**Product: small four-wheel rover with an arm**

**Who needs it and why**
- Research and teaching labs want a knee-high rover that drives through a building, maps it and moves small samples.
- Each is sold through an integrator, who sets it up for one building, adds that customer's devices and keeps it running there.

**What it must do**
- Carry 10 kg of added equipment on top.
- Reach 1.2 m/s on the level. Climb a 10° ramp, and stand on it with the power off.
- Cross a 20 mm door sill with all four wheels still bearing. Pass over 40 mm cable ramps without touching.
- Turn round in a 3 m wide corridor without marking the floor.
- Lift 100 g objects, up to 40 mm wide, from a 250 mm high stand, 200 mm out from the arm's turning axis.
- See the whole half-circle ahead for mapping.
- Run for 4 hours of mixed use on 24 V.
- Have a stop button that cuts wheels, steering and arm but leaves the computers on.

**Limits**
- No more than 700 mm long or wide, with the wheels in any position.
- No more than 35 kg, so that two people can lift it.
- Dry floors and dry paving, 5 to 35 °C, some dust.
- The site's chargers have a two-pole plug; its socket needs a 16 mm panel hole.
- The integrator must reach the computers with hand tools, without disturbing the drive, and plug in at least two USB devices from outside.

**Making and cost**
- 50 a year, made by a sheet-metal and machining job shop.
- No money for moulds or press dies. The deburring drum takes nothing longer than 300 mm.
- A middle-priced product: cost matters, but so does repair on site.

---

**What the sill and the ramp ask of a wheel**

I start with 30 kg of rover and 10 kg of load, so about 98 N on each wheel. On a 10° ramp the whole weighs 40 × 9.81 × sin 10° = 68 N along the slope, which is little. The sill is harder. A 260 mm wheel that climbs 20 mm by its own torque has a lever of √(130² − 110²) = 69 mm, so it needs 98 × 0.069 = 6.8 N m.

A flat 90 W motor with a 49:1 planetary gearbox gives 0.17 × 49 × 0.84 = 7 N m at 100 rpm, and 12 N m for moments. At that speed the rover does π × 0.26 × 100/60 = 1.36 m/s. I drive all four wheels.

The tyre is a stock 3.00-4. A 200 mm one would need less torque, but the lower kingpin bolts hang 59.5 mm below the axle. That would leave 40 mm to the ground, with nothing for tyre squash.

**Turning without scrubbing**

Skid steering would save the whole steering gear. To spin on the spot, though, it drags four tyres sideways: at a friction of 0.8 that is about 392 × 0.8 × 0.17 = 53 N m, or 7.7 N m at each wheel. This is over the motors' rating, and it marks floors. So I steer one axle.

One 15 N m servo turns a bellcrank with two tie rods. At full lock the inner wheel stands at 25.6° and the outer at 19°, within a degree of true rolling. The turning circle is about 2.4 m.

The motor fills the space between the kingpin's joints, so the wheel's middle lies 66 mm outside the kingpin. I accept that lever and protect the servo from it. A servo saver yields at 15 N m, which is a blow of about 250 N on one wheel that points straight ahead. A bush above the bellcrank takes most of the rods' side load, and its two posts are the stops. One motor pulling alone at its peak asks 92 N × 0.066 m at the knuckle, 5.5 N m at the servo, or about 8 at full lock.

The fixed axle has the same knuckles and rods, with the rods' inner ends bolted to a plate in the hull. Toe is set alike at all four wheels.

**Keeping four wheels down**

On a rigid frame, a 20 mm sill under one wheel lifts another. A rocker frame would cure that, but its cross shaft would run into the end of the battery. I use two wishbones of equal length and a coil-over at each corner. The sill then moves each spring by about 5 mm at the wheel. At 11.7 × (49/93)² = 3.2 N/mm that changes a wheel's load by 16 N, while the spring alone holds up 43 N.

The hull is only 104 mm wide, which gives wishbones 93 mm long. A hull twice as wide would leave 41 mm, and the same 19 mm of bump would swing them 28°, past the 21° of the kingpin's bearings.

Hanging the wheel on the motor's shaft is the cheap way. If a slide throws an axle's weight on one wheel, the side load is about 160 N, or 21 N m at the hub. That is 123 MPa in a 12 mm shaft before the keyway's notch, reversed at every turn, and the gearbox's bearings would carry the tilt. Instead a hub of C45 runs in a double-row bearing whose rows act 20 mm apart: about 1 kN on each row, where the two together are rated at 7 kN static. The motor's shaft slides in the hub and only turns it.

**A hull that one shop can make**

The sides and floors are laser-cut from 2 mm steel and, all but the tail's floor, folded. Four 3 mm bulkheads pass through slots in the sides, and their ears carry the wishbones and the dampers' tops. The slots locate them for welding. Wishbones and knuckles are milled from 6061, because castings would need patterns. Pins, hubs and sleeves are turned, and the rim halves are spun from 2.5 mm S355. Small shapes such as the cable guards are printed in PA12. Deck, tray and hull sides are too long for the drum, so a mill breaks their open edges by 0.3 mm. The flat blanks of both boxes and the arm stand, about 320 mm long, don't fit it either, so their edges need the same.

The 24 V, 20 Ah battery lies in the belly. Taking it out from above would mean lifting boxes, tray and deck. It comes down on its own hatch instead, after four screws, with the wheels on 50 mm blocks. Normally it is charged in place through the tail.

Two aluminium boxes stand on the deck, one for the main computer and one for the chassis board and two converters. The scanner sits on the front box, above everything ahead of it.

**The arm**

To come at an object from above or from the side and turn it, I need a base, three pitch joints and a wrist roll. Bus servos do this with one thin lead each. At the brief's stand, about 0.52 kg of arm acts at 125 mm and the load at 200 mm, so the shoulder needs 0.83 N m. Its servo is rated at 1.2 and stalls at 2.5.

With the arm stretched level, the elbow needs about 0.7 N m and the wrist 0.3, from the same type of servo. The base turns on a 60 × 78 mm ball bearing, so its 0.8 N m servo sees little tilt.

The gripper's cranks are 28 mm long and open the pads to 50 mm. At 0.3 N m they press with at least 300/(2 × 28) = 5 N, and 100 g needs about 1 N on each pad.

The arm's brackets are 2 mm 5052, which folds without cracking. Elbow and wrist fold shut on both faces, so the leads run beside the arm, across the joints' axes.

**Leads, assembly and repair**

The stop button opens a contactor ahead of wheels, steering and arm. The computers hang on the live side. The same button drops the rear motors' spring-applied brakes.

It stands on a steel hoop behind the scanner, its top 400 mm up, where a hand comes to it from either side. On the nose there is room for it only at about 160 mm, and whoever needed it would have to stoop into the path of a moving rover. The hoop's feet are screwed through the lid into the front box's flanges, and the scanner's lead passes between them. It stands 113 mm ahead of the lid that carries the load, and 13 mm beyond the arm's full reach. Its blank is 284 mm long, so the drum takes it.

Each steered motor's lead lies in a loop behind its axle. The fuse box opens outward through the tail, and its leads hang in loops so that the panel can be wired behind the hull.

Motors, servos, dampers, bearings, rod ends, tyres and all electronics but two circuit boards are bought. The order is: weld and coat the hull; fit drivers, steering and battery; hang the corners and set the toe while the hull is open; close the ends; add deck, boxes and arm; fit the wheels last. Each wheel comes off whole by one nut.

**Check against the brief**

- Speed: met, 1.36 m/s.
- Ramp: met. Four wheels push 215 N, and two brakes hold 2 × 9.8/0.13 = 151 N, against 68 N.
- Sill: met on paper by the spring figures above; a loaded crossing is to be tested.
- Cable ramps: met at a steady pace. The belly's screw heads stand 68 mm up, and over 50 mm with the 10 kg on top. A hard bump that squeezes the buffers leaves 44 mm, less the tyres' squash; that is to be tested.
- Corridor: met, 2.4 m; whether the tyres mark the floor is to be tested.
- Size: met, about 620 × 600 mm at full lock.
- Mass: about 30 kg by estimate, to be weighed.
- 5 to 35 °C and dust: to be tested; the vents have no filters.
- Arm: met at the stand, with the rover backed up to it and the gripper leaning about 20° from upright; straight down it falls short. It opens to 50 mm.
- Mapping view: met ahead. The beam runs 337 mm up, over the aerials' 311, and the hoop starts 15 mm behind the scanner's axis.
- Four hours: 480 Wh allows 120 W on average. Electronics, contactor and brakes take about 35 W; the rest is to be tested.
- 10 kg on top: the springs take it, with half the bump travel gone at the rear. The 1.5 mm lid under it is to be tested.
- Stop button: met, in what it cuts and in where it sits.
- Charging socket (two poles, 16.2 mm hole) and three outside USB sockets: met.
- Computers: met. The main one is under a lid with six screws, after four that free the stop button's hoop, which is laid aside on its lead; the arm's is under its servo board, once four screws free the platform with the arm.
- Cost: not costed; whether it is middle-priced at 50 a year must be worked out before release.

I know the weak spots. The arm reaches 360 mm from a shoulder 364 mm up, so it can't pick from the floor. Stretched level with its load it needs 1.1 to 1.3 N m, around the shoulder's rated 1.2, so it should only pass through there. Its servos have no brakes, so it sinks when the stop is pressed. That is still open: shoulder and elbow need brakes or balancing springs, unless the buyer, who is yet to be asked, can live with it. The stop button is only 400 mm up, so one still bends to it, though beside the rover. A sample that sticks out more than 13 mm past the fingertips could touch its hoop when the arm is stretched forward, so the arm's software must be given a limit there. In full droop a motor passes the spring's collar by an estimated 1.7 mm, to be checked on the first build. Reaching the steering servo means lifting the deck; the drivers come out through the ends of the hull, once the panels there are off.

design.py (build123d, millimetres) builds the pieces and their assembly, and ends with product, the parts list, where each made piece names the folder of its shop programs. Its other words: bodies: what moves as one, the first standing still; joins: how the copies of a body hold; joints: a tree, each at 0 in the pose drawn; stops: copies that meet at the end of a range; loops: pins that close a linkage; couples: gears, screws, belts and cables; rolls: how it runs on the floor; springs: their two ends; cables: drawn only; order: each copy with the way it comes from, and how far; show: about six seconds of the product at work; along: threaded on before the wire is fixed; carries: the load of its use; yearly: how many are made in a year; spec: the ratings, loads, sizes and flows of such a product; drives: what moves each axis; tools: tool points with their payload. Part 1 of 4:

FILE: design.py
"""Four-wheel rover: sprung and driven at every wheel, steered at the panel end, with a five-axis servo arm.

x runs from the panel end (which leads) to the arm end, y across, z up.
"""

import math

from build123d import *


SIDES, FLIP = (1, -1), Rot(180, 0, 0)
CLEAR = {2: 2.2, 2.5: 2.7, 3: 3.4, 4: 4.5, 5: 5.5, 6: 6.6}  # clearance hole for each thread
PITCH = {2: 0.4, 2.5: 0.45, 3: 0.5, 4: 0.7, 5: 0.8, 6: 1, 8: 1.25, 10: 1.5}
CLINCH_HOLE = {2.5: 4.2, 3: 4.2, 4: 5.4}  # for self-clinching nuts and standoffs
LEAD_IN = 0.5
EDGE_BREAK = 0.3  # on the cut edges of the plates that are too long to tumble
WASHER_T, KEEPER_T = 1.6, 1  # ISO 7089 M6 and M8; ISO 7093 M4
SHEET_GAP = 0.3  # each side, where one folded piece slides over or into another
BUTTON_HOLE = 16.2  # standard panel hole for 16 mm buttons and the GX16 socket
GROMMET_HOLE, FLOOR_PORT_HOLE = 16, 20
RELIEF_HOLE, RELIEF_FLATS = 10, 9  # standard hole for a strain relief bushing on a 5 mm lead

# Wheels
WHEELBASE, TRACK, AXLE_Z = 340, 450, 130
STEERED_X, FIXED_X = -WHEELBASE / 2, WHEELBASE / 2
TYRE_W, TREAD_DEEP, TREAD_BLOCKS = 85, 4, 32
BEAD_R, BEAD_HALF = 50, 27.5  # 4 inch rim, 55 between its flanges
RIM_T, RIM_R, RIM_LIP, WELL_R, WELL_DEEP, BEAD_FROM = 2.5, 67, 33, 46.5, 14.5, 20  # the discs and their screws bear the 4.8 kN with which 2.5 bar in the tyre pushes them apart
RIM_BORE, RIM_PCD, RIM_SCREWS = 12.2, 46, 6
VALVE_Z, VALVE_HOLE = 10.5, 8

# Knuckle, hub and motor, measured outward from the kingpin
KINGPIN_Y = 159
RIM_OUT = TRACK / 2 - KINGPIN_Y
MOTOR_D, MOTOR_FACE, GEARBOX_L, CAN_L = 52, 32, 42, 34  # two planetary stages on a flat motor; a longer one would meet the spring as it steers
MOTOR_TAIL = MOTOR_FACE - GEARBOX_L - CAN_L
MOTOR_SOCKET = (32, MOTOR_TAIL + 14)  # how far it stands out, and where
BRAKE_D, BRAKE_L = 38, 20  # on the tails of the rear motors
MOTOR_BOSS, BOSS_H, MOTOR_PCD, MOTOR_THREAD = 32, 2, 44, 11
MOTOR_SHAFT, SHAFT_L, SHAFT_FLOAT = 12, 23, 1  # it slides in the hub with that much room at either end, so the wheel bearing alone locates the wheel
KEY_W, KEY_L, KEY_AT, KEYWAY_TO = 4, 18, MOTOR_FACE + 12.5, 7.8  # DIN 6885 key
BEARING_ID, BEARING_OD, BEARING_W = 20, 37, 13  # 3904: its two angular rows take the wheel's tilt 20 apart
SEAT_FROM = MOTOR_FACE + 6
CIRCLIP_T, CIRCLIP_GROOVE, CIRCLIP_SLOT = 1.2, 19, 1.3  # DIN 471, 20 x 1.2: it keeps the hub in its bearing
KNUCKLE_D, KNUCKLE_FACE = 58, SEAT_FROM + BEARING_W
RETAINER_T, RETAINER_BORE = 2, 33
LUG_W, LUG_IN, LUG_OUT, LUG_BACK, PLATE_SCREW = 18, 26.5, 36, -9, 18
HUB_D, HUB_T, HUB_SHOULDER, DOG_HOLE = 60, 6, 23, 10  # the rim's nuts stand in the flange's holes and drive the wheel
HUB_FACE, RIM_FACE = RIM_OUT - RIM_T, RIM_OUT + RIM_T
HUB_NOSE, HUB_FLOOR, CHIP_ROOM = MOTOR_FACE + BOSS_H + SHAFT_FLOAT, MOTOR_FACE + SHAFT_L + SHAFT_FLOAT, 3  # the blind keyway runs out into a groove that wide
SPIGOT_D, WHEEL_M, WHEEL_STUD_L = 12, 10, 16  # the hub centres the rim and carries its nut, which is tightened to 25 N m
HUB_TURN, ACCESS_D = 15, 8.5  # turned so far, the flange has a hole over each of the motor's screws

# Suspension
KINGPIN_M, TIE_M = 8, 6
SWIVEL_D, SWIVEL_W, SWIVEL_BALL, SWIVEL_BALL_W = 19, 6, 16, 11  # spherical plain bearing GEH8C to ISO 12240-1
BALL_D, BALL_W, ROD_EYE_D = 12.7, 9, 20  # the tie rods' ends, to ISO 12240-4
ROD_END_L, ROD_END_NECK, ROD_END_OUT, JAM_NUT = 36, 14, 24, 3
KINGPIN_RISE, BALL_RISE = 9, 7  # from the face that a ball is bolted to
STEER_T = 4
STEER_Z = AXLE_Z + LUG_OUT
LOWER_Z, UPPER_Z, TIE_Z = AXLE_Z - LUG_OUT - KINGPIN_RISE, STEER_Z + STEER_T + KINGPIN_RISE, STEER_Z + STEER_T + BALL_RISE
PIVOT_Y, TRAVEL = 66, (-7, 12)  # degrees of droop and of bump; all clears to 15, where the buffer is squeezed nearly to half
WISHBONE_L = KINGPIN_Y - PIVOT_Y
WISHBONE_T, WISHBONE_W, WISHBONE_WAIST, WISHBONE_NECK = 16, 41.6, 32, 16
SWIVEL_EYE, SWIVEL_LIP, EYE_STEP = 28, (17, 2), WISHBONE_L - 26  # the bearing is pressed up against a lip of that bore and height
SWIVEL_SEAT = SWIVEL_D - 0.03  # a press fit
EYE_FACES = (-SWIVEL_W / 2 - LEAD_IN, SWIVEL_W / 2 + SWIVEL_LIP[1])
SLEEVE_RELIEF, RELIEF_Z = (16, 56), 1  # the upper wishbone rises under the damper's top bolt
BUSH_ID, BUSH_OD, BUSH_L, BUSH_FLANGE = 10, 12, 7, 18
EAR_GAP, EAR_T = 44, 3  # the bulkheads are welded in with the pivot sleeves bolted between them
EAR_FACE = EAR_GAP / 2 + EAR_T
SHOCK_X, SHOCK_TOP, SHOCK_FOOT_Y = -42, (98, 195), 115
EYE_W, EYE_D, EYE_BORE, DAMPER_D, DAMPER_L, DAMPER_PITCH = 10, 14, 8, 20, 76, 1
PIN_FLATS, PIN_SHANK, PIN_STUD = 14, 8, 12.5  # the damper's pins are turned from hexagon bar; the lower one goes through its wishbone
COLLAR_D, COLLAR_T, SPRING_FROM, SPRING_TO = 30, 6, 35, 92
SPRING_D, SPRING_WIRE, SPRING_COILS, SPRING_FREE = 28, 3.2, 6, 64  # 11.7 N/mm, 3.2 at the wheel: 10 kg on the deck takes half of the bump travel

# Steering
TIE_X, ACKERMANN, TIE_INNER_Y, BELLCRANK_L = 50, 18, 11, 45
TIE_L = KINGPIN_Y - ACKERMANN - TIE_INNER_Y
TIE_D, STUD_THREAD = 10, 16  # a turnbuckle: 2 mm a turn, from 8 shorter to 6 longer
LEFT_MARK = (TIE_D - 0.8, 4, 6)  # the groove that marks the left-hand end: diameter, from, to
STEER_SERVO_X = STEERED_X + TIE_X + BELLCRANK_L
STEER_POSE, STEER_RANGE = -16, 24  # at the servo
BIG_L, BIG_W, BIG_H, BIG_NOSE, BIG_HOLES = 65, 30, 48, 15, (74, 18)  # steering servo
BIG_TOP, SPLINE_D, SPLINE_TEETH, SPLINE_TOP = 7, 8, 15, 15  # from the underside of its ears
SAVER_D, SAVER_PCD, SAVER_FLANGE, SAVER_SEAT = 32, 24, 8, SPLINE_TOP + 3
CRANK_PIN_D, CRANK_PIN_H, CRANK_TAIL = 8, 10, (44, 16)
STOP_POSTS = [(27, s * 27) for s in SIDES]  # they carry the bridge, and stop the bellcrank's tail a degree past full lock
SHELF_Z, SHELF_L, SHELF_PORT_Y = 126, 84, 35
BRIDGE_Z = SHELF_Z + STEER_T + EAR_GAP
SHELF_X = STEER_SERVO_X + BIG_L / 2 - BIG_NOSE

# Hull
HULL_T, HULL_HALF, NOSE_X, TAIL_X, FLOOR_Z, HULL_TOP = 2, 52, -283, 269, 72, 205
HULL_IN = HULL_HALF - HULL_T
RAMP_X, NOSE_Z = -205, 88
FLANGE_Y, FLANGE_SCREW_Y = 69, 61
FLANGE_SPANS, NOSE_FLANGE = ((-136, 142), (204, 265)), (-274, -204)
EAR_R, TAB_W, TAB_H = 8, 18, 16
PANEL_T, PANEL_FLANGE, PANEL_SIDE_SCREW, PANEL_FACE_SCREW = 1.5, 21, (12, 146), (41, 193)
POWER_AT, GAUGE_Z, GAUGE_CUT = (29, 173), 121, (45, 26)
FUSE_Z, FUSE_CUT, FUSE_DEEP, FUSE_PROUD, FUSE_SCREW_Y = 140, (70, 37), 15, 22, 42  # the fuse box opens outward through the tail
FUSE_PITCH, FUSE_TERMINAL, FEED_DEEP = 12, (8, 28, 10), 9.5
FUSE_WAYS = {name: FUSE_PITCH * (k - 2.5) for k, name in enumerate(("front driver", "arm", "logic", "steering", "rear driver", "charge"))}
FUSE_FEEDS = {"live": -FUSE_PITCH, "minus": 0, "switched": FUSE_PITCH}
CHARGE_AT, TAIL_VENT_Z = (FUSE_WAYS["charge"], 94), 178
LEAD_PORT, LEAD_HOLE, LEAD_HOLE_D = (-236, 122), (61, 196), 12  # the side leads pass above the tie rods at full bump
MOTOR_PORT_Z, MOTOR_LEAD_Y = 135, 78  # where a motor's lead leaves the hull, and how far out it runs beside it
STEER_LOOP = (84, 130)  # a steered motor's lead loops so far behind its axle and so far out, and bends on 18 or more from lock to lock
DRIVER_Z, DRIVER_PLATE, DRIVER_HOLES = 110, (84, 56), (76, 28)
CABLE_WINDOW, LIGHT_WINDOW, WINDOW_CORNER = (76, 142, 197), (60, 88, 128), 8  # in the bulkheads: width, sill and head
GUARD_WALL, GUARD_PLAY, GUARD_LIP, GUARD_T, GUARD_TAIL, GUARD_BARB = 1.5, 0.2, 3, 2, 2.5, 0.7  # a guard lines each cable window
LOW_LANE, HIGH_LANE, THIN_LANES = 146.5, 193, (-32, -27.5, -23, -12)  # where its combs hold the leads: well under the toe plate's bolts, and over the battery
CONTACTOR_X, CONTACTOR_H, CONTACTOR_STUD_Y, CONTACTOR_SCREW_Y = FIXED_X, 46, FUSE_PITCH, 22
BATTERY, BATTERY_X, PAD, PAD_T, PAD_FREE = (150, 90, 102), 64, (20, 40), 3, 4
HATCH_Z = FLOOR_Z - HULL_T
BATTERY_Z = FLOOR_Z + PAD_T
BAR_W, BAR_Z, BAR_SCREW_Z = 40, BATTERY_Z + BATTERY[2] + PAD_T, 193
HATCH_REACH, HATCH_HALF, HATCH_TOP, HATCH_TAB, PAD_Z = BATTERY[0] / 2 + PAD_T + HULL_T, HULL_IN - SHEET_GAP, 118, 44, 104
BAY_FROM, BAY_TO = BATTERY_X - HATCH_REACH - 1, BATTERY_X + HATCH_REACH + 1
TONGUE_SCREWS = [(x, s * 35) for x in (BAY_FROM - 12, BAY_TO + 12) for s in SIDES]
DECK_T, DECK_HALF, DECK_FROM = 3, 98, -252
DECK_TOP = HULL_TOP + DECK_T
TRAY_FROM, TRAY_TO, TRAY_HALF = -250, 130, 95
TRAY_SCREWS = [(-55, s * FLANGE_SCREW_Y) for s in SIDES]  # between the boxes
OPEN_SCREWS = [(x, s * y) for x, y in ((-265, 42), (135, FLANGE_SCREW_Y)) for s in SIDES]  # ahead of the tray and behind it
TRAY_CORNER_SCREWS = [(TRAY_FROM + 7, s * 78) for s in SIDES]
TRAY_TOP = DECK_TOP + DECK_T

# Boxes, measured from the middle of their floors
BOX_T, BOX_L, BOX_H, BOX_FOOT, BOX_CROWN, BOX_FLANGE = 1.5, 160, 62, 88, 72, 56
COMPUTER_X, CONTROL_X = -156, 46
BOX_SCREWS = [(a * 70, s * 26) for a in SIDES for s in SIDES]
LID_SCREWS = [(a * 53, s * 63) for a in SIDES for s in SIDES]
LID_LIP, LIP_SCREWS = 13, [(s * 7, 54.5) for s in SIDES]
BOX_PORT, POST_H = (-14, -34), 8
DISPLAY_AT, DISPLAY_CUT, USB_AT, USB_CUT = (-4, 20), (32, 18), (-47, 29), (16, 18)
THIRD_USB_AT, THIRD_USB_CUT = (-67, 25), (16, 9)
JACKS, JACK_HOLE = [(y, 25) for y in (42, 52)], 6.2  # 3.5 mm jack sockets
PIN_PORTS, PIN_PORT_D = [(y, 14) for y in (THIRD_USB_AT[0], USB_AT[0], 24, 34)], 3
BLUE_LAMP_AT, GREEN_LAMP_AT, LAMP_THREAD, LAMP_HOLE = (-69, 37), (-55, 43), 6, 6.2
AERIALS, SMA_HOLE = ((62, 14, 4), (76, 14, 9)), 6.5  # y, z and lean; SMA 1/4-36 bulkhead sockets
SIDE_PORT = (-62, 34)
COMPUTER_AT, COMPUTER_HOLES = (10, 20), (86, 58)
CHASSIS_BOARD, CHASSIS_BOARD_AT, CHASSIS_HOLES = (84, 62), (-22, 22), (76, 54)
CONVERTERS, CONVERTER_HOLES = ((32, -36, 0), (44, 24, 90)), 52  # x, y and turn
BOARD_T, BOARD_CORNER = 1.6, 3
LID_TOP = TRAY_TOP + BOX_H + BOX_T
LIDAR_X, LIDAR_D, LIDAR_H, LIDAR_PCD = -38, 46, 26, 26
LIDAR_POST_R, LIDAR_POST_D, LIDAR_STAND_H = 21, 6, 30.5
HOOP_X, HOOP_W, HOOP_H, HOOP_LINE = -8, 30, 100, (70, 52, 20)  # it carries the stop button, behind the scanner's axis and beyond the arm's reach
HOOP_SCREWS = [(a * 9, s * 63) for a in SIDES for s in SIDES]
HOOP_NUTS = [(HOOP_X + x, y) for x, y in HOOP_SCREWS]  # in the computer box's flanges

# Arm stand and turntable
ARM_X = 224
STAND_T, STAND_FROM, STAND_TO, STAND_W = 2.5, -42, 48, 48
STAND_FOOT, STAND_CROWN, STAND_FLANGE, STAND_H = 94, 78, 51, 46
STAND_SCREWS = [(x, s * FLANGE_SCREW_Y) for x in (0, 33) for s in SIDES]
STAND_CORNER_SCREWS = [(STAND_FROM + 5, s * 77) for s in SIDES]
PLATFORM_POSTS = [(a * 17, s * 64) for a in SIDES for s in SIDES]
PI_HOLES, PI_X, PI_POST, HAT_POST = (58, 49), 11.5, 10, 20  # Raspberry Pi hole pattern
SERVO_BOARD = (65, 56)
PLATFORM_POST, PLATFORM_D, BRACKET_T = 40, 146, 2
PLATFORM_Z = DECK_TOP + STAND_H + PLATFORM_POST
RING_POST, RING_POST_R, RING_D, RING_BORE = 35, 50, 112, 74
RING_Z = PLATFORM_Z + BRACKET_T + RING_POST
SLEW_ID, SLEW_OD, SLEW_W = 60, 78, 10  # thin section bearing
HOUSING_D = RING_D - 2
DISC_D, DISC_SCREW_R, SLEW_FLANGE = 71, 26, 65
DISC_Z = RING_Z + BRACKET_T + SLEW_W

# Arm
SERVO_HEAD, SERVO_TAIL, SERVO_W, SERVO_H = 11, 34, 24, 34
SERVO_HOLES = [(u, s * 8) for u in (15, 28) for s in SIDES]
HORN_D, HORN_H, HORN_PCD, HORN_EYE = 20, 6, 14, 7
HORN_FACE = SERVO_H / 2 + HORN_H
SHOULDER_Z = 364
SHOULDER_YOKE, SHOULDER_W, SHOULDER_BEVEL = 44, 34, 9
ELBOW_YOKE, ELBOW_SKIRT, CLAMP_L, SPACER_L = 36, 12, 38, 20
SPACER_BORE, LEAD_SLOT, SPACER_SCREW_Y = 12, (12, 9), 9  # a servo's 10 x 5 plug passes beside the other leads
YOKE_SCREWS = [(s * 7, 20) for s in SIDES]  # mounting points for a sensor in the elbow yoke's left cheek, closed by their screws
YOKE_PORT, SERVO_LEAD = 23, 2.8  # the leads leave through its right cheek, so far from the axis; each has three cores of 0.34 mm2
UPPER_ARM, FOREARM = SHOULDER_YOKE + SPACER_L + ELBOW_YOKE, 2 * CLAMP_L + SPACER_L
WRIST_YOKE, WRIST_HEEL = 56, 30
ROLL_FACE = WRIST_YOKE - BRACKET_T + HORN_H
CAMERA_X, CAMERA_SHELF, CAMERA_W, CAMERA_HOLES, LENS_D = 56, 38, 30, 22, 14
SHOULDER_POSE, ELBOW_POSE, WRIST_POSE = 21, -74, -106
SERVO_SOCKET, BUS_X, BUS_HOLE, BUS_CHAMFER = 21.5, 20, 14, 1  # the plugs pass the turntable's hole too
BUS_PLUG, SOCKET_DEEP = (5, 10), 4
SEAT_SCREWS = [(BUS_X, s * 11.5) for s in SIDES]

# Gripper, measured from the wrist's pitch axis
GRIP_PLATE_X, GEAR_Z, GEAR_MODULE, GEAR_TEETH = 9, 86, 2, 12
BACKLASH = 0.4  # room for laser-cut teeth
GEAR_Y = GEAR_MODULE * GEAR_TEETH / 2
LINK_PIVOT, CRANK_L, LINK_W, LINK_T = (5, 104), 28, 8, 3
FINGER_TIP, FINGER_TIP_R = (-6.5, 44), 5
FINGER_PAD, FINGER_PAD_T, SHOE_T, SHOE_GRIP = (12, 17), 1.5, 1.5, 3  # wide rubber faces keep the load from swivelling in the jaws
GRIP_OPEN, GRIP_SHUT = 82, 5.5  # cranks from the tool axis
GRIP_TAIL, GRIP_H, GRIP_SOCKET = 28, 26, (19.5, 4)  # the gripper has a smaller servo
GRIP_HOLES = [(u, s * 8) for u in (15, 24) for s in SIDES]
PIN_D, PIN_BORE = 4, 4.05


def at(origin=(0, 0, 0), z=(0, 0, 1), x=None):
    """The place whose z axis (and x axis) point as given."""
    return Plane(origin=origin, x_dir=x, z_dir=z).location


def polar(r, degrees):
    return r * math.cos(math.radians(degrees)), r * math.sin(math.radians(degrees))


def ring_of(r, count, start=0):
    return [polar(r, start + 360 * k / count) for k in range(count)]


def grid(size, middle=(0, 0)):
    return [(middle[0] + a * size[0] / 2, middle[1] + b * size[1] / 2) for a in SIDES for b in SIDES]


def holes(points, d, plane=Plane.XY, depth=None):
    """Round holes in the part being built: right through, or so deep on either side of the plane."""
    with Locations(*[plane.location * Pos(*p) for p in points]):
        Cylinder(d / 2, 2 * (depth or 600), mode=Mode.SUBTRACT)


def blind_hole(place, d, depth):
    """A drilled hole with its point, along the place's -z."""
    point = 0.3 * d
    with Locations(place * Pos(0, 0, -depth / 2)):
        Cylinder(d / 2, depth, mode=Mode.SUBTRACT)
    with Locations(place * Pos(0, 0, -depth - point / 2)):
        Cone(0, d / 2, point, mode=Mode.SUBTRACT)


def block(x, y, z, mode=Mode.ADD):
    """A box between the given limits, in the part being built."""
    with Locations((sum(x) / 2, sum(y) / 2, sum(z) / 2)):
        Box(*(abs(b - a) for a, b in (x, y, z)), mode=mode)


def rod(d, z0, z1, xy=(0, 0), mode=Mode.ADD):
    """An upright cylinder from z0 to z1, in the part being built."""
    with Locations((*xy, (z0 + z1) / 2)):
        Cylinder(d / 2, abs(z1 - z0), mode=mode)


def groove(d, z0, z1):
    """A turned groove about the z axis, down to that diameter, in the part being built."""
    revolve(section([(d / 2, z0), (d, z0), (d, z1), (d / 2, z1)]), Axis.Z, mode=Mode.SUBTRACT)


def outline(points, radius=0):
    """A sketch through the points; each corner is rounded by its third number, or else by radius."""
    area = sum(a[0] * b[1] - a[1] * b[0] for a, b in zip(points, [*points[1:], points[0]]))
    points = points if area > 0 else points[::-1]
    with BuildSketch() as sketch:
        Polygon(*[p[:2] for p in points], align=None)
        for x, y, *own in points:
            if r := (own[0] if own else radius):
                fillet(sketch.vertices().sort_by_distance((x, y, 0))[0], r)
    return sketch.sketch


def mirrored(half):
    """The points of a half outline, and their mirror images about x = 0."""
    return [*half, *[(-p[0], *p[1:]) for p in half[::-1]]]


def bent(points, t, r=None):
    """Section of bent sheet whose right-hand face follows the points; r is the inside radius, t if not given."""
    r, points = r or t, [Vector(*p) for p in points]
    ways = [(b - a).normalized() for a, b in zip(points, points[1:])]
    right, left = [], []
    for p, a, b in zip(points, [ways[0], *ways], [*ways, ways[-1]]):
        q, turn = p + Vector(0, 0, 1).cross(a + b) * (t / (1 + a.dot(b))), a.cross(b).Z
        radii = (0, 0) if abs(turn) < 1e-9 else (r + t, r) if turn > 0 else (r, r + t)
        right.append((p.X, p.Y, radii[0]))
        left.append((q.X, q.Y, radii[1]))
    return outline(right + left[::-1])


def section(profile):
    """The half section (radius, z) of a turned piece, ready to revolve about z."""
    return Plane.XZ * outline(profile)


def sleeve_profile(bore, d, length, edge=0.3):
    return [(bore / 2, 0), (d / 2 - edge, 0), (d / 2, edge), (d / 2, length - edge), (d / 2 - edge, length), (bore / 2, length)]


def shock_length(swing=0):
    """From eye to eye, with the lower wishbone lifted by swing degrees."""
    y, z = polar(SHOCK_FOOT_Y - PIVOT_Y, swing)
    return math.dist((PIVOT_Y + y, LOWER_Z + z), SHOCK_TOP)


def inner_ball(side, servo):
    """The inner end of a tie rod in plan, with the steering servo at that angle."""
    return (Pos(STEER_SERVO_X, 0) * Rot(0, 0, servo) * Pos(-BELLCRANK_L, side * TIE_INNER_Y)).position


def steer_angle(side, servo):
    """How far the tie rod turns that side's knuckle."""
    reach = inner_ball(side, servo) - Vector(STEERED_X, side * KINGPIN_Y)
    lever = math.hypot(TIE_X, ACKERMANN)
    spread = math.acos((lever**2 + reach.length**2 - TIE_L**2) / (2 * lever * reach.length))
    return math.degrees(math.atan2(reach.Y, reach.X) + side * (spread + math.atan2(ACKERMANN, TIE_X)))


# ---------------------------------------------------------------- hull
BULKHEADS = [axle + s * (EAR_GAP + EAR_T) / 2 for axle in (STEERED_X, FIXED_X) for s in (-1, 1)]
BOX_SCREWS_ON_DECK = [(middle + x, y) for middle in (COMPUTER_X, CONTROL_X) for x, y in BOX_SCREWS]
DECK_SCREWS = TRAY_SCREWS + OPEN_SCREWS + [(ARM_X + x, y) for x, y in STAND_SCREWS]
DECK_NUTS = BOX_SCREWS_ON_DECK + TRAY_CORNER_SCREWS + [(ARM_X + x, y) for x, y in STAND_CORNER_SCREWS]
DECK_PORTS = [(middle + BOX_PORT[0], BOX_PORT[1]) for middle in (COMPUTER_X, CONTROL_X)]
PANEL_SIDE_SCREWS = [(NOSE_X + PANEL_SIDE_SCREW[0], PANEL_SIDE_SCREW[1]), (TAIL_X - PANEL_SIDE_SCREW[0], PANEL_SIDE_SCREW[1])]
BAR_SCREWS = [(BATTERY_X + s * BAR_W / 4, BAR_SCREW_Z) for s in SIDES]
SIDE_PORTS, MOTOR_PORTS = [(s * LEAD_PORT[0], LEAD_PORT[1]) for s in SIDES], [(x, MOTOR_PORT_Z) for x in (STEERED_X, FIXED_X)]
CONTACTOR_SCREWS, FUSE_SCREWS = [(CONTACTOR_X, s * CONTACTOR_SCREW_Y) for s in SIDES], [(s * FUSE_SCREW_Y, FUSE_Z) for s in SIDES]
RAMP = (NOSE_Z - FLOOR_Z) / (RAMP_X - NOSE_X)


def make_right_side():
    bend, slot = 2 * HULL_T, EAR_T + 0.2
    nose, tail, fold = NOSE_X + bend, TAIL_X - bend, HULL_TOP - bend
    wall = Plane.XZ.offset(-HULL_IN)
    with BuildPart() as side:
        extrude(wall * outline([(nose, NOSE_Z - bend * RAMP), (RAMP_X, FLOOR_Z), (tail, FLOOR_Z), (tail, fold), (nose, fold)]), amount=-HULL_T)
        flange = bent([(HULL_HALF, fold - HULL_T), (HULL_HALF, HULL_TOP - HULL_T), (FLANGE_Y, HULL_TOP - HULL_T)], HULL_T)
        for start, end in FLANGE_SPANS:  # they carry the deck
            extrude(Plane.YZ.offset(start) * flange, amount=end - start)
        inward = bent([(HULL_HALF, fold - HULL_T), (HULL_HALF, HULL_TOP), (HULL_HALF - TAB_W, HULL_TOP)], HULL_T)
        extrude(Plane.YZ.offset(NOSE_FLANGE[0]) * inward, amount=NOSE_FLANGE[1] - NOSE_FLANGE[0])
        tab_z = Plane.XY.offset(PANEL_FACE_SCREW[1] - TAB_H / 2 - 0.5)
        extrude(tab_z * bent([(nose + 1, HULL_HALF), (NOSE_X, HULL_HALF), (NOSE_X, HULL_HALF - TAB_W)], HULL_T), amount=TAB_H)  # tabs for the end panels
        extrude(tab_z * bent([(TAIL_X, HULL_HALF - TAB_W), (TAIL_X, HULL_HALF), (tail - 1, HULL_HALF)], HULL_T), amount=TAB_H)
        with BuildSketch(wall):
            with Locations(*[(x, LOWER_Z) for x in BULKHEADS]):
                Rectangle(slot, 2 * EAR_R + 0.2)  # the bulkheads' ears pass here
            with Locations(*[(x, UPPER_Z - EAR_R - 0.1) for x in BULKHEADS]):
                Rectangle(slot, HULL_TOP - UPPER_Z + EAR_R, align=(Align.CENTER, Align.MIN))
            with Locations(*[(axle + TIE_X, TIE_Z + 3) for axle in (STEERED_X, FIXED_X)]):
                RectangleRounded(36, 32, 6)  # windows for the tie rods
        extrude(amount=-HULL_T, mode=Mode.SUBTRACT)
        with BuildSketch(wall):
            with Locations(*MOTOR_PORTS):
                Circle(RELIEF_HOLE / 2)
            with Locations((0, MOTOR_PORT_Z)):
                Rectangle(2 * WHEELBASE, RELIEF_FLATS, mode=Mode.INTERSECT)
        extrude(amount=-HULL_T, mode=Mode.SUBTRACT)
        holes(SIDE_PORTS, GROMMET_HOLE, wall, 2 * HULL_T)
        holes(BAR_SCREWS, CLEAR[4], wall, 2 * HULL_T)
        holes(PANEL_SIDE_SCREWS, CLINCH_HOLE[4], wall, 2 * HULL_T)
        holes([PANEL_FACE_SCREW], CLINCH_HOLE[4], Plane.YZ)
        holes([p for p in DECK_SCREWS if p[1] > 0], CLINCH_HOLE[4], Plane.XY.offset(HULL_TOP), 2 * HULL_T)
    return side.part


def make_left_side():
    with BuildPart() as side:
        add(make_right_side())
        mirror(about=Plane.XZ, mode=Mode.REPLACE)
    return side.part


def make_floor():
    with BuildPart() as floor:
        extrude(Plane.XZ * bent([(NOSE_X + 1, NOSE_Z - RAMP), (RAMP_X, FLOOR_Z), (BAY_FROM, FLOOR_Z)], HULL_T), amount=HULL_IN, both=True)
        holes(TONGUE_SCREWS[:2], CLINCH_HOLE[4])
    return floor.part


def make_tail_floor():
    with BuildPart() as floor:
        with BuildSketch(Plane.XY.offset(FLOOR_Z)):
            with Locations((BAY_TO, 0)):
                Rectangle(TAIL_X - 0.5 - BAY_TO, 2 * HULL_IN, align=(Align.MIN, Align.CENTER))
            with Locations((FIXED_X + TIE_X, 0)):
                with GridLocations(0, 10, 1, 7):
                    SlotOverall(24, 4, mode=Mode.SUBTRACT)  # air comes in under the rear driver
        extrude(amount=HULL_T)
        holes(CONTACTOR_SCREWS, CLEAR[4])
        holes(TONGUE_SCREWS[2:], CLINCH_HOLE[4])
    return floor.part


def make_battery_hatch():
    """A tray that holds the battery on five sides, so that the two come down by their own weight. Its four tongues lie under the floors."""
    tongue, spine, flat = TONGUE_SCREWS[-1][0] - BATTERY_X + 7, HATCH_HALF - 2.5 * HULL_T, HATCH_REACH - 2.5 * HULL_T
    channel = lambda middle, half: bent([(middle - half, HATCH_TOP), (middle - half, HATCH_Z), (middle + half, HATCH_Z), (middle + half, HATCH_TOP)], HULL_T)
    with BuildPart() as hatch:
        with BuildSketch(Plane.XY.offset(HATCH_Z)):
            with Locations((BATTERY_X, 0)):
                RectangleRounded(2 * tongue, 2 * spine, 3)
                with GridLocations(2 * tongue, 0, 2, 1):
                    Rectangle(2 * (tongue - flat), HATCH_TAB + 3 * HULL_T, mode=Mode.SUBTRACT)
        extrude(amount=HULL_T)
        extrude(Plane.YZ.offset(BATTERY_X) * channel(0, HATCH_HALF), amount=flat - 3 * HULL_T, both=True)
        extrude(Plane.XZ * channel(BATTERY_X, HATCH_REACH), amount=HATCH_TAB / 2, both=True)
        fillet(hatch.edges().group_by(Axis.Z)[-1].group_by(SortBy.LENGTH)[0], 3)
        holes(TONGUE_SCREWS, CLEAR[4])
    return hatch.part


def window(size, grown=0):
    """A window in a bulkhead, grown all round by so much."""
    wide, sill, head = size
    with BuildSketch() as opening:
        with Locations((0, (sill + head) / 2)):
            RectangleRounded(wide + 2 * grown, head - sill + 2 * grown, WINDOW_CORNER + grown)
    return opening.sketch


def make_bulkhead():
    """Drawn flat: x across the hull, y up. Its ears carry the wishbones and the top of the damper."""
    foot = FLOOR_Z + HULL_T
    half = [(HULL_IN, foot), (HULL_IN, LOWER_Z - EAR_R), (PIVOT_Y + EAR_R, LOWER_Z - EAR_R, 7), (PIVOT_Y + EAR_R, LOWER_Z + EAR_R, 7), (HULL_IN, LOWER_Z + EAR_R),
            (HULL_IN, UPPER_Z - EAR_R), (PIVOT_Y + EAR_R, UPPER_Z - EAR_R, 7), (SHOCK_TOP[0] + EAR_R, SHOCK_TOP[1] - 5, 7), (SHOCK_TOP[0] + EAR_R, HULL_TOP, 7)]
    with BuildPart() as bulkhead:
        with BuildSketch():
            add(outline(mirrored(half)))
            add([window(CABLE_WINDOW), window(LIGHT_WINDOW)], mode=Mode.SUBTRACT)
        extrude(amount=EAR_T / 2, both=True)
        holes([(s * y, z) for s in SIDES for y, z in ((PIVOT_Y, LOWER_Z), (PIVOT_Y, UPPER_Z), SHOCK_TOP)], 6.3)
        holes([(s * LEAD_HOLE[0], LEAD_HOLE[1]) for s in SIDES], LEAD_HOLE_D)
        holes(grid(DRIVER_HOLES, (0, DRIVER_Z)), 3)
    return bulkhead.part


def make_window_guard():
    """It snaps into a bulkhead, in whose frame it is drawn. Each lead is pressed through a narrow mouth into an eye of a comb."""
    wide, sill, head = CABLE_WINDOW
    front, back, side, tooth = Plane.XY.offset(-EAR_T / 2 - GUARD_T), EAR_T / 2 + GUARD_TAIL, wide / 2 - GUARD_PLAY, 3.5
    ways = [(FUSE_WAYS[name], 4) for name in ("arm", "logic", "steering")]
    combs = ((sill, LOW_LANE, 1, ways + [(y, 5) for y in FUSE_FEEDS.values()]), (head, HIGH_LANE, -1, ways + [(y, 2.5) for y in THIN_LANES]))
    with BuildPart() as guard:
        extrude(front * window(CABLE_WINDOW, GUARD_LIP), amount=GUARD_T)
        extrude(front * window(CABLE_WINDOW, -GUARD_PLAY), amount=back - front.origin.Z)
        with BuildSketch(front):
            add(window(CABLE_WINDOW, -GUARD_PLAY - GUARD_WALL))
            for edge, lane, inward, eyes in combs:
                (first, _), *_, (last, _) = sorted(eyes)
                tip = lane + inward * tooth
                add(outline([(first - 5, edge), (last + 5, edge), (last + 5, tip, 1.5), (first - 5, tip, 1.5)]), mode=Mode.SUBTRACT)
                for y, d in eyes:
                    with Locations((y, lane)):
                        Circle(d / 2 + 0.1)
                        add(outline(mirrored([(0.4 * d, 0), (0.4 * d, inward * (tooth - 1)), (0.4 * d + 0.8, inward * (tooth + 1))])))
        extrude(amount=back - front.origin.Z, mode=Mode.SUBTRACT)
        for s in SIDES:
            barb = outline([(s * side, EAR_T / 2 + GUARD_PLAY), (s * (side + GUARD_BARB), EAR_T / 2 + GUARD_PLAY), (s * side, back)])
            extrude(Plane.XZ.offset(-(sill + head) / 2) * barb, amount=5, both=True)
    return guard.part


def make_servo_shelf():
    with BuildPart() as shelf:
        with BuildSketch():
            Rectangle(SHELF_L, 2 * HULL_IN)
            RectangleRounded(BIG_L + 1, BIG_W + 1, 1.5, mode=Mode.SUBTRACT)
        extrude(amount=STEER_T)
        holes([(STEER_SERVO_X - SHELF_X, s * SHELF_PORT_Y) for s in SIDES], GROMMET_HOLE)  # for the servo's leads
        holes(grid(BIG_HOLES), 3)
        holes([(STEER_SERVO_X - SHELF_X + x, y) for x, y in STOP_POSTS], 6.3)
    return shelf.part


def make_toe_plate():
    with BuildPart() as plate:
        extrude(outline([(x, y, r) for y, x, r in mirrored([(TIE_INNER_Y + 9, -9, 6), (TIE_INNER_Y + 9, 16, 6), (HULL_IN, 16, 0), (HULL_IN, 36, 0)])]), amount=STEER_T)
        holes([(0, s * TIE_INNER_Y) for s in SIDES], 6.3)
    return plate.part


def end_panel(foot, top):
    """A cover for one end of the hull: its inner face lies on x = 0 and it looks toward -x."""
    half = HULL_HALF + SHEET_GAP + PANEL_T
    with BuildPart() as panel:
        extrude(Plane.XY.offset(foot) * bent([(PANEL_FLANGE, half), (-PANEL_T, half), (-PANEL_T, -half), (PANEL_FLANGE, -half)], PANEL_T), amount=top - foot)
        fillet(panel.edges().filter_by(Axis.Y).group_by(Axis.X)[-1], 4)
        holes([PANEL_SIDE_SCREW], CLEAR[4], Plane.XZ)
        holes([(s * PANEL_FACE_SCREW[0], PANEL_FACE_SCREW[1]) for s in SIDES], CLEAR[4], Plane.YZ)
    return panel.part


def make_switch_panel():
    with BuildPart() as panel:
        add(end_panel(NOSE_Z, DECK_TOP))
        holes([POWER_AT], BUTTON_HOLE, Plane.YZ)
        with Locations((0, 0, GAUGE_Z)):
            Box(4 * PANEL_T, *GAUGE_CUT, mode=Mode.SUBTRACT)
    return panel.part


def make_tail_panel():
    with BuildPart() as panel:
        add(end_panel(FLOOR_Z, HULL_TOP - 2.5 * HULL_T))
        block((-PANEL_T, 0), (1 - HULL_IN, HULL_IN - 1), (HULL_TOP - 3 * HULL_T, DECK_TOP))
        holes([(-CHARGE_AT[0], CHARGE_AT[1])], BUTTON_HOLE, Plane.YZ)  # charging socket
        holes(FUSE_SCREWS, CLINCH_HOLE[4], Plane.YZ)
        with BuildSketch(Plane.YZ):
            with Locations((0, FUSE_Z)):
                Rectangle(*FUSE_CUT)
            with Locations((0, TAIL_VENT_Z)):
                with GridLocations(10, 0, 7, 1):
                    SlotOverall(24, 4, rotation=90)  # vents
        extrude(amount=-PANEL_T, mode=Mode.SUBTRACT)
    return panel.part


def make_battery_bar():
    with BuildPart() as bar:
        leg = BAR_SCREW_Z - BAR_Z + 7
        extrude(Plane.YZ * bent([(-HULL_IN, leg), (-HULL_IN, 0), (HULL_IN, 0), (HULL_IN, leg)], PANEL_T), amount=BAR_W / 2, both=True)
        holes([(x - BATTERY_X, z - BAR_Z) for x, z in BAR_SCREWS], CLINCH_HOLE[4], Plane.XZ)
    return bar.part


def make_battery_pad():
    with BuildPart() as pad:
        with BuildSketch():
            RectangleRounded(*PAD, 4)
        extrude(amount=PAD_FREE)  # squeezed in place
    return pad.part


def make_deck():
    half = [(HULL_HALF - 0.2, NOSE_X + 0.2, 2), (HULL_HALF - 0.2, DECK_FROM, 4), (DECK_HALF, DECK_FROM, 8), (DECK_HALF, TAIL_X - 0.2, 8)]
    with BuildPart() as deck:
        extrude(outline([(x, y, r) for y, x, r in mirrored(half)]), amount=DECK_T)
        holes(DECK_SCREWS, CLEAR[4])
        holes(DECK_NUTS, CLINCH_HOLE[4])
        holes(DECK_PORTS, FLOOR_PORT_HOLE + 7)
    return deck.part


def make_tray():
    with BuildPart() as tray:
        with BuildSketch():
            with Locations(((TRAY_FROM + TRAY_TO) / 2, 0)):
                RectangleRounded(TRAY_TO - TRAY_FROM, 2 * TRAY_HALF, 8)
        extrude(amount=DECK_T)
        holes(BOX_SCREWS_ON_DECK + TRAY_SCREWS + TRAY_CORNER_SCREWS, CLEAR[4])
        holes(DECK_PORTS, FLOOR_PORT_HOLE + 7)
    return tray.part


# ---------------------------------------------------------------- suspension, steering and wheels
WISHBONE_PIN, WISHBONE_ROOT = SHOCK_FOOT_Y - PIVOT_Y, [(WISHBONE_W / 2, -WISHBONE_T / 2, 1), (WISHBONE_W / 2, 12, 10)]
WINDOW_FROM, WINDOW_TO = 10, WISHBONE_PIN - 9
LOWER_SHAPE = [(WISHBONE_WAIST / 2, WINDOW_TO, 10), (WISHBONE_WAIST / 2, WISHBONE_PIN + 8, 10), (SWIVEL_EYE / 2, WISHBONE_L)], 9.5  # the flank, and half the window's narrow end
UPPER_SHAPE = [(WISHBONE_NECK / 2, EYE_STEP + 4, 10), (WISHBONE_NECK / 2, WISHBONE_L)], 7


def wishbone_plan(flank, window_tip):
    """The pivot is the x axis and the kingpin's bearing sits at +y. Each wishbone serves left and right."""
    with BuildSketch() as plan:
        add(outline(mirrored(WISHBONE_ROOT + flank)))
        with Locations((0, WISHBONE_L)):
            Circle(SWIVEL_EYE / 2)
        if flank[-1][0] < SWIVEL_EYE / 2:
            fillet(plan.vertices().filter_by(lambda v: abs(abs(v.X) - flank[-1][0]) < 0.01).group_by(Axis.Y)[-1], 5)
        add(outline(mirrored([(13.5, WINDOW_FROM), (window_tip, WINDOW_TO)]), 4.5), mode=Mode.SUBTRACT)
    return plan.sketch


def wishbone_plate(shape):
    eye, beyond = (0, WISHBONE_L), (EYE_STEP, WISHBONE_L + SWIVEL_EYE)
    with BuildPart() as wishbone:
        extrude(wishbone_plan(*shape), amount=WISHBONE_T / 2, both=True)
        block((-WISHBONE_W, WISHBONE_W), beyond, (-WISHBONE_T, EYE_FACES[0]), Mode.SUBTRACT)
        block((-WISHBONE_W, WISHBONE_W), beyond, (EYE_FACES[1], WISHBONE_T), Mode.SUBTRACT)
        holes([(0, 0)], BUSH_OD, Plane.YZ)
        rod(SWIVEL_SEAT, -WISHBONE_T, SWIVEL_W / 2, eye, Mode.SUBTRACT)
        chamfer(wishbone.edges().filter_by(GeomType.CIRCLE).filter_by(lambda e: e.is_closed and e.arc_center.Z < 1), LEAD_IN)
        holes([eye], SWIVEL_LIP[0])
    return wishbone.part


def make_wishbone():
    """The lower one, which carries the damper."""
    with BuildPart() as wishbone:
        add(wishbone_plate(LOWER_SHAPE))
        holes([(WISHBONE_PIN, 0)], PIN_SHANK, Plane.YZ)
        chamfer(wishbone.edges().filter_by(GeomType.CIRCLE).filter_by(lambda e: e.is_closed and abs(e.radius - PIN_SHANK / 2) < 0.01), LEAD_IN)
    return wishbone.part


def make_upper_wishbone():
    """Its neck lets the steering plate by at full lock."""
    with BuildPart() as wishbone:
        add(wishbone_plate(UPPER_SHAPE))
        block((-WISHBONE_W, WISHBONE_W), SLEEVE_RELIEF, (RELIEF_Z, WISHBONE_T), Mode.SUBTRACT)
    return wishbone.part


PIVOT_SLEEVE = sleeve_profile(6.1, BUSH_ID - 0.05, EAR_GAP, 0.2)  # its ends bear the 9 kN of an M6 bolt
BALL_SPACER_PROFILE = sleeve_profile(6.1, 9, BALL_RISE - BALL_W / 2)
KINGPIN_SPACER_L, KINGPIN_SHIM_T = KINGPIN_RISE - SWIVEL_BALL_W / 2, 1
KINGPIN_SPACER_PROFILE = sleeve_profile(KINGPIN_M + 0.1, 12, KINGPIN_SPACER_L, 0.2)
PIN_JOURNAL = EYE_W + 0.3
UPPER_PIN_L, LOWER_PIN_L = -SHOCK_X - EYE_W / 2 - EAR_FACE - 0.15, -SHOCK_X - EYE_W / 2 - WISHBONE_WAIST / 2 - 0.15


PIN_FOOT_R, PIN_CORNER_R, SHANK_R = PIN_FLATS / 2 - 0.25, PIN_FLATS / 2 + 1.25, PIN_SHANK / 2 - 0.015
PIN_TIP, KEEPER_THREAD, FOOT_THREAD = -WISHBONE_WAIST - PIN_STUD, 8.5, 10  # the last two are tapped depths, M4 and M6
PIN_FOOT = [(PIN_FOOT_R, 0), (PIN_CORNER_R, 0.9)]
PIN_SHANK_PROFILE = [(SHANK_R - 0.9, PIN_TIP), (SHANK_R, PIN_TIP + 0.9), (SHANK_R, 0), *PIN_FOOT]


def pin_journal(length):
    """From the pin's outer end to its hexagon, which is that long."""
    r, end = EYE_BORE / 2 - 0.03, length + PIN_JOURNAL
    return [(r - 0.3, end), (r, end - 0.3), (r, length), *[(x, length - z) for x, z in PIN_FOOT]]


def damper_pin(length, foot):
    """Its foot stands on z = 0. The clamp that holds it ends in the hexagon; the journal bears only the eye and its keeper."""
    end = length + PIN_JOURNAL
    with BuildPart() as pin:
        with BuildSketch(Plane.XY.offset(foot[0][1])):
            RegularPolygon(PIN_FLATS / 2, 6, major_radius=False)
        extrude(amount=end - foot[0][1])
        revolve(section([(0, foot[0][1]), *foot, *pin_journal(length)[::-1], (0, end)]), Axis.Z, mode=Mode.INTERSECT)
        blind_hole(Pos(0, 0, end), 4 - PITCH[4], KEEPER_THREAD + 3 * PITCH[4])
        rod(4, end - KEEPER_THREAD, end, mode=Mode.SUBTRACT)
    return pin.part


def turned(profile):
    with BuildPart() as piece:
        revolve(section(profile), Axis.Z)
    return piece.part


def make_pivot_sleeve():
    return turned(PIVOT_SLEEVE)


def make_ball_spacer():
    return turned(BALL_SPACER_PROFILE)


def make_kingpin_spacer():
    return turned(KINGPIN_SPACER_PROFILE)


def make_upper_damper_pin():
    """An M6 at 9 kN draws it against the bulkhead's ear; its foot stays down to 18 N m, where the spring gives 3.4 at full bump."""
    with BuildPart() as pin:
        add(damper_pin(UPPER_PIN_L, PIN_FOOT))
        blind_hole(FLIP, 6 - PITCH[6], FOOT_THREAD + 1.5 * PITCH[6])
        rod(6, 0, FOOT_THREAD, mode=Mode.SUBTRACT)
    return pin.part


def make_lower_damper_pin():
    """Its M8 nut is tightened to 15 N m, 10 kN; its foot stays down to 24 N m, where the spring gives 5.2 at full bump."""
    return damper_pin(LOWER_PIN_L, PIN_SHANK_PROFILE)


COLLAR_PROFILE = sleeve_profile(DAMPER_D, COLLAR_D, COLLAR_T, LEAD_IN)
SPANNER_HOLES, COLLAR_HOLE_DEEP = ring_of(COLLAR_D / 2, 6, 180)[1:], 3
COLLAR_LOCK, COLLAR_LOCK_L = at((-COLLAR_D / 2, 0, COLLAR_T / 2), (-1, 0, 0)), (COLLAR_D - DAMPER_D) / 2  # the sixth hole takes a grub screw


def make_spring_collar():
    with BuildPart() as collar:
        revolve(section(COLLAR_PROFILE), Axis.Z)
        for x, y in SPANNER_HOLES:
            blind_hole(at((x, y, COLLAR_T / 2), (x, y, 0)), 3, COLLAR_HOLE_DEEP)
        blind_hole(COLLAR_LOCK, 3, COLLAR_LOCK_L + 1)
    return collar.part


def make_spring():
    with BuildPart() as spring:
        rod(SPRING_D, 0, SPRING_TO - SPRING_FROM)
        holes([(0, 0)], SPRING_D - 2 * SPRING_WIRE)
    return spring.part


TIE_BODY = TIE_L - 2 * ROD_END_OUT


def make_tie_rod():
    """The inner end, at z = 0, is tapped left-hand and the outer end right-hand."""
    with BuildPart() as tie:
        revolve(section(sleeve_profile(0, TIE_D, TIE_BODY, LEAD_IN)), Axis.Z)
        for place in (at((0, 0, TIE_BODY)), at(z=(0, 0, -1))):
            blind_hole(place, TIE_M - PITCH[TIE_M], STUD_THREAD + 3)
            blind_hole(place, TIE_M, STUD_THREAD)
        groove(*LEFT_MARK)
        holes([(0, TIE_BODY / 2)], 3, Plane.XZ)  # for a tommy bar
    return tie.part


MOTOR_SCREWS = ring_of(MOTOR_PCD / 2, 4, 45)
LUG_CORNER, LUG_ROOT = 3, 5.5


def make_knuckle():
    """z is the axle, pointing outward; x is the kingpin."""
    with BuildPart() as knuckle:
        with BuildSketch(Plane.XY.offset(MOTOR_FACE)) as face:
            Circle(KNUCKLE_D / 2)
            RectangleRounded(2 * LUG_OUT, LUG_W, LUG_CORNER)
            fillet([v for v in face.vertices() if abs(v.Y) > LUG_W / 2 - 0.1 and abs(v.X) < KNUCKLE_D / 2], LUG_ROOT)
        extrude(amount=KNUCKLE_FACE - MOTOR_FACE)
        with BuildSketch(Plane.XY.offset(LUG_BACK)):  # lugs above and below the motor
            with GridLocations(LUG_IN + LUG_OUT, 0, 2, 1):
                RectangleRounded(LUG_OUT - LUG_IN, LUG_W, LUG_CORNER)
        extrude(amount=MOTOR_FACE - LUG_BACK)
        holes([(0, 0)], MOTOR_BOSS)
        rod(BEARING_OD, SEAT_FROM, KNUCKLE_FACE, mode=Mode.SUBTRACT)
        chamfer(knuckle.edges().filter_by(GeomType.CIRCLE).group_by(Axis.Z)[-1].filter_by(lambda e: abs(e.radius - BEARING_OD / 2) < 0.01), LEAD_IN)
        holes(MOTOR_SCREWS, CLEAR[4])
        holes([(0, 0)], KINGPIN_M, Plane.YZ)
        holes([(0, PLATE_SCREW)], 5, Plane.YZ)
    return knuckle.part


def make_bearing_retainer():
    with BuildPart() as retainer:
        rod(KNUCKLE_D - 2, 0, RETAINER_T)
        holes([(0, 0)], RETAINER_BORE)
        holes(MOTOR_SCREWS, CLEAR[4])
    return retainer.part


JOURNAL_R, SPIGOT_R, STUD_R = BEARING_ID / 2 + 0.005, SPIGOT_D / 2 - 0.01, WHEEL_M / 2  # the journal is k5
SPIGOT_END = RIM_FACE - 0.5

STUD_END, FLANGE_FROM = SPIGOT_END + WHEEL_STUD_L, HUB_FACE - HUB_T
HUB_INBOARD = [(JOURNAL_R - LEAD_IN, HUB_NOSE), (JOURNAL_R, HUB_NOSE + LEAD_IN), (JOURNAL_R, KNUCKLE_FACE), (HUB_SHOULDER / 2, KNUCKLE_FACE), (HUB_SHOULDER / 2, FLANGE_FROM),
               (HUB_D / 2 - LEAD_IN, FLANGE_FROM), (HUB_D / 2, FLANGE_FROM + LEAD_IN)]
HUB_OUTBOARD = [(STUD_R - 1, STUD_END), (STUD_R, STUD_END - 1), (STUD_R, SPIGOT_END), (SPIGOT_R - LEAD_IN, SPIGOT_END), (SPIGOT_R, SPIGOT_END - LEAD_IN), (SPIGOT_R, HUB_FACE),
                (HUB_D / 2 - LEAD_IN, HUB_FACE), (HUB_D / 2, HUB_FACE - LEAD_IN)]
CHIP_ROOM_D = 2 * KEYWAY_TO + 0.8
RIM_HOLES, ACCESS_HOLES = ring_of(RIM_PCD / 2, RIM_SCREWS, 30), ring_of(MOTOR_PCD / 2, 2, 135 - HUB_TURN)


def make_hub():
    """A stub axle: the wheel's nut pulls on the hub alone, and the motor's shaft only turns it."""
    with BuildPart() as hub:
        revolve(section([(0, HUB_NOSE), *HUB_INBOARD, *HUB_OUTBOARD[::-1], (0, STUD_END)]), Axis.Z)
        blind_hole(Pos(0, 0, HUB_NOSE) * FLIP, MOTOR_SHAFT - 0.3, HUB_FLOOR - HUB_NOSE)
        rod(MOTOR_SHAFT, HUB_NOSE, HUB_FLOOR, mode=Mode.SUBTRACT)
        chamfer(hub.edges().group_by(Axis.Z)[0].sort_by(SortBy.RADIUS)[0], LEAD_IN)
        rod(CHIP_ROOM_D, HUB_FLOOR - CHIP_ROOM, HUB_FLOOR, mode=Mode.SUBTRACT)
        block((0, KEYWAY_TO), (-KEY_W / 2, KEY_W / 2), (HUB_NOSE, HUB_FLOOR - CHIP_ROOM), Mode.SUBTRACT)
        groove(CIRCLIP_GROOVE, SEAT_FROM - CIRCLIP_SLOT, SEAT_FROM)
        holes(RIM_HOLES, DOG_HOLE)
        holes(ACCESS_HOLES, ACCESS_D)
    return hub.part


RIM_BEND = 2 * RIM_T
RIM_LINE = [(RIM_BORE / 2, 0), (WELL_R, 0), (WELL_R, WELL_DEEP), (BEAD_R, BEAD_FROM), (BEAD_R, BEAD_HALF), (RIM_R - 5.5, BEAD_HALF), (RIM_R, RIM_LIP)]


def make_rim_half():
    with BuildPart() as rim:
        revolve(Plane.XZ * bent(RIM_LINE, RIM_T, RIM_BEND), Axis.Z)
        holes(RIM_HOLES, CLEAR[5], depth=2 * RIM_T)
        holes([(0, VALVE_Z)], VALVE_HOLE, Plane.YZ.offset(WELL_R), 2 * RIM_T)
    return rim.part


def make_steering_plate():
    """The kingpin is the z axis; +y points outward."""
    with BuildPart() as plate:
        with BuildSketch():
            SlotCenterPoint((TIE_X / 2, -ACKERMANN / 2), (0, 0), 16)
            SlotCenterPoint((0, PLATE_SCREW / 2), (0, 0), 16)
            Polygon((0, 0), (TIE_X / 2, -ACKERMANN / 2), (6, PLATE_SCREW + 5), align=None)
        extrude(amount=STEER_T)
        holes([(0, 0)], KINGPIN_M + 0.2)
        holes([(TIE_X, -ACKERMANN)], TIE_M + 0.2)
        holes([(0, PLATE_SCREW)], 5.2)
    return plate.part


SAVER_SCREWS = ring_of(SAVER_PCD / 2, 4, 45)


def make_bellcrank():
    tail, half = CRANK_TAIL[0], CRANK_TAIL[1] / 2
    with BuildPart() as crank:
        side = [(half, tail, 4), (half, 20, 10), (SAVER_D / 2 + 1, 10, 10), (TIE_INNER_Y + 9, -BELLCRANK_L - 8, 8)]
        extrude(outline([(x, y, r) for y, x, r in mirrored(side)]), amount=STEER_T)
        holes([(-BELLCRANK_L, s * TIE_INNER_Y) for s in SIDES], TIE_M + 0.2)
        holes(SAVER_SCREWS, CLEAR[4])
        holes([(0, 0)], CRANK_PIN_D)
    return crank.part


CRANK_SHANK, CRANK_JOURNAL = CRANK_PIN_D / 2 + 0.02, (BUSH_ID - 0.05) / 2  # pressed through the bellcrank, the shank centres it on the servo saver
CRANK_PIN_PROFILE = [(0, -STEER_T - 2), (CRANK_SHANK - LEAD_IN, -STEER_T - 2), (CRANK_SHANK, LEAD_IN - STEER_T - 2), (CRANK_SHANK, 0),
                     (CRANK_JOURNAL, 0), (CRANK_JOURNAL, CRANK_PIN_H - LEAD_IN), (CRANK_JOURNAL - LEAD_IN, CRANK_PIN_H), (0, CRANK_PIN_H)]


def make_bellcrank_pin():
    return turned(CRANK_PIN_PROFILE)


def make_steering_bridge():
    """Its bush takes the tie rods' side load off the servo's shaft."""
    (x, y), rim = STOP_POSTS[0], 8
    with BuildPart() as bridge:
        side = [(y + rim, x + rim, 7), (y + rim, x - rim / 2, 7), (BUSH_FLANGE / 2, -BUSH_OD, 9)]
        extrude(outline([(u, v, r) for v, u, r in mirrored(side)]), amount=STEER_T)
        holes([(0, 0)], BUSH_OD)
        holes(STOP_POSTS, 6.3)
    return bridge.part


# ---------------------------------------------------------------- boxes
def box_shell():
    """A folded tray with leaning sides, upright ends, and flanges for the lid."""
    half, relief, lean = BOX_L / 2, 3 * BOX_T, (BOX_FOOT - BOX_CROWN) / BOX_H
    inside, neck = half - BOX_T - 0.5, BOX_FOOT - relief - 1.5
    with BuildPart() as box:
        extrude(Plane.YZ * bent([(-BOX_FLANGE, BOX_H), (-BOX_CROWN, BOX_H), (-BOX_FOOT, 0), (BOX_FOOT, 0), (BOX_CROWN, BOX_H), (BOX_FLANGE, BOX_H)], BOX_T), amount=inside, both=True)
        notch = outline(mirrored([(BOX_FOOT + 2, 0), (BOX_FOOT + 2, relief + 1 + 6 * lean), (BOX_FOOT - 4, relief + 1)]))
        for x in (-half, half - relief):
            extrude(Plane.YZ.offset(x) * notch, amount=relief, mode=Mode.SUBTRACT)  # corner reliefs
        extrude(Plane.XZ * bent([(-half, relief), (-half, 0), (half, 0), (half, relief)], BOX_T), amount=neck, both=True)
        wall = outline(mirrored([(BOX_FOOT - relief * lean, relief), (BOX_CROWN + 2 * BOX_T * lean, BOX_H - 1.2 * BOX_T)]), 1)
        for x in (-half, half - BOX_T):
            extrude(Plane.YZ.offset(x) * wall, amount=BOX_T)
        holes(BOX_SCREWS, CLEAR[4], depth=2 * BOX_T)
        holes([BOX_PORT], FLOOR_PORT_HOLE, depth=2 * BOX_T)
        holes(LID_SCREWS, CLINCH_HOLE[3], Plane.XY.offset(BOX_H), 2 * BOX_T)
        with BuildSketch(Plane.YZ.offset(half)):
            with Locations((40, BOX_H / 2)):
                with GridLocations(8, 0, 6, 1):
                    SlotOverall(28, 3, rotation=90)  # vents
        extrude(amount=-BOX_T, mode=Mode.SUBTRACT)
    return box.part


def converter_holes(x, y, turn):
    return [(x + u, y + v) for u, v in ring_of(CONVERTER_HOLES / 2, 2, turn)]


COMPUTER_POSTS = grid(COMPUTER_HOLES, COMPUTER_AT)
CHASSIS_POSTS = grid(CHASSIS_HOLES, CHASSIS_BOARD_AT)
BOX_FRONT, BOX_BACK = Plane.YZ.offset(-BOX_L / 2), Plane.YZ.offset(BOX_L / 2)
ARM_PORT = (-12, 19)


def make_computer_box():
    with BuildPart() as box:
        add(box_shell())
        with BuildSketch(BOX_FRONT):
            for middle, size in ((DISPLAY_AT, DISPLAY_CUT), (USB_AT, USB_CUT), (THIRD_USB_AT, THIRD_USB_CUT)):
                with Locations(middle):
                    Rectangle(*size)
        extrude(amount=BOX_T, mode=Mode.SUBTRACT)
        holes([BLUE_LAMP_AT], LAMP_HOLE, BOX_FRONT, 2 * BOX_T)
        holes(JACKS, JACK_HOLE, BOX_FRONT, 2 * BOX_T)
        holes(PIN_PORTS, PIN_PORT_D, BOX_FRONT, 2 * BOX_T)
        holes([a[:2] for a in AERIALS], SMA_HOLE, BOX_FRONT, 2 * BOX_T)
        holes(LIP_SCREWS, CLINCH_HOLE[3], BOX_FRONT, 2 * BOX_T)
        holes(HOOP_NUTS, CLINCH_HOLE[3], Plane.XY.offset(BOX_H), 2 * BOX_T)
        holes([SIDE_PORT], GROMMET_HOLE, BOX_BACK, 2 * BOX_T)
        holes(COMPUTER_POSTS + converter_holes(*CONVERTERS[0]), CLINCH_HOLE[3], depth=2 * BOX_T)
    return box.part


HUB_PORT = (-30, 42)


def make_control_box():
    with BuildPart() as box:
        add(box_shell())
        holes([GREEN_LAMP_AT], LAMP_HOLE, BOX_FRONT, 2 * BOX_T)
        holes([HUB_PORT], GROMMET_HOLE, BOX_FRONT, 2 * BOX_T)
        holes([ARM_PORT], GROMMET_HOLE, BOX_BACK, 2 * BOX_T)
        holes(CHASSIS_POSTS + [p for c in CONVERTERS for p in converter_holes(*c)], CLINCH_HOLE[3], depth=2 * BOX_T)
    return box.part


def make_control_lid():
    """Its underside lies on z = 0."""
    half = BOX_L / 2 + SHEET_GAP + BOX_T
    with BuildPart() as lid:
        extrude(Plane.XZ * bent([(half, BOX_T - LID_LIP), (half, BOX_T), (-half, BOX_T), (-half, BOX_T - LID_LIP)], BOX_T), amount=BOX_CROWN, both=True)
        fillet(lid.edges().filter_by(Axis.X).group_by(Axis.Z)[0], 2)
        holes(LID_SCREWS, CLEAR[3])
    return lid.part


LIDAR_POSTS, LIDAR_SCREWS = ring_of(LIDAR_POST_R, 3, 60), ring_of(LIDAR_PCD / 2, 3)


def make_computer_lid():
    with BuildPart() as lid:
        add(make_control_lid())
        holes([(LIDAR_X + x, y) for x, y in LIDAR_POSTS], CLEAR[2.5])
        holes([(y, z - BOX_H) for y, z in LIP_SCREWS], CLEAR[3], BOX_FRONT, 2 * BOX_T)
        holes(HOOP_NUTS, CLEAR[3])
    return lid.part
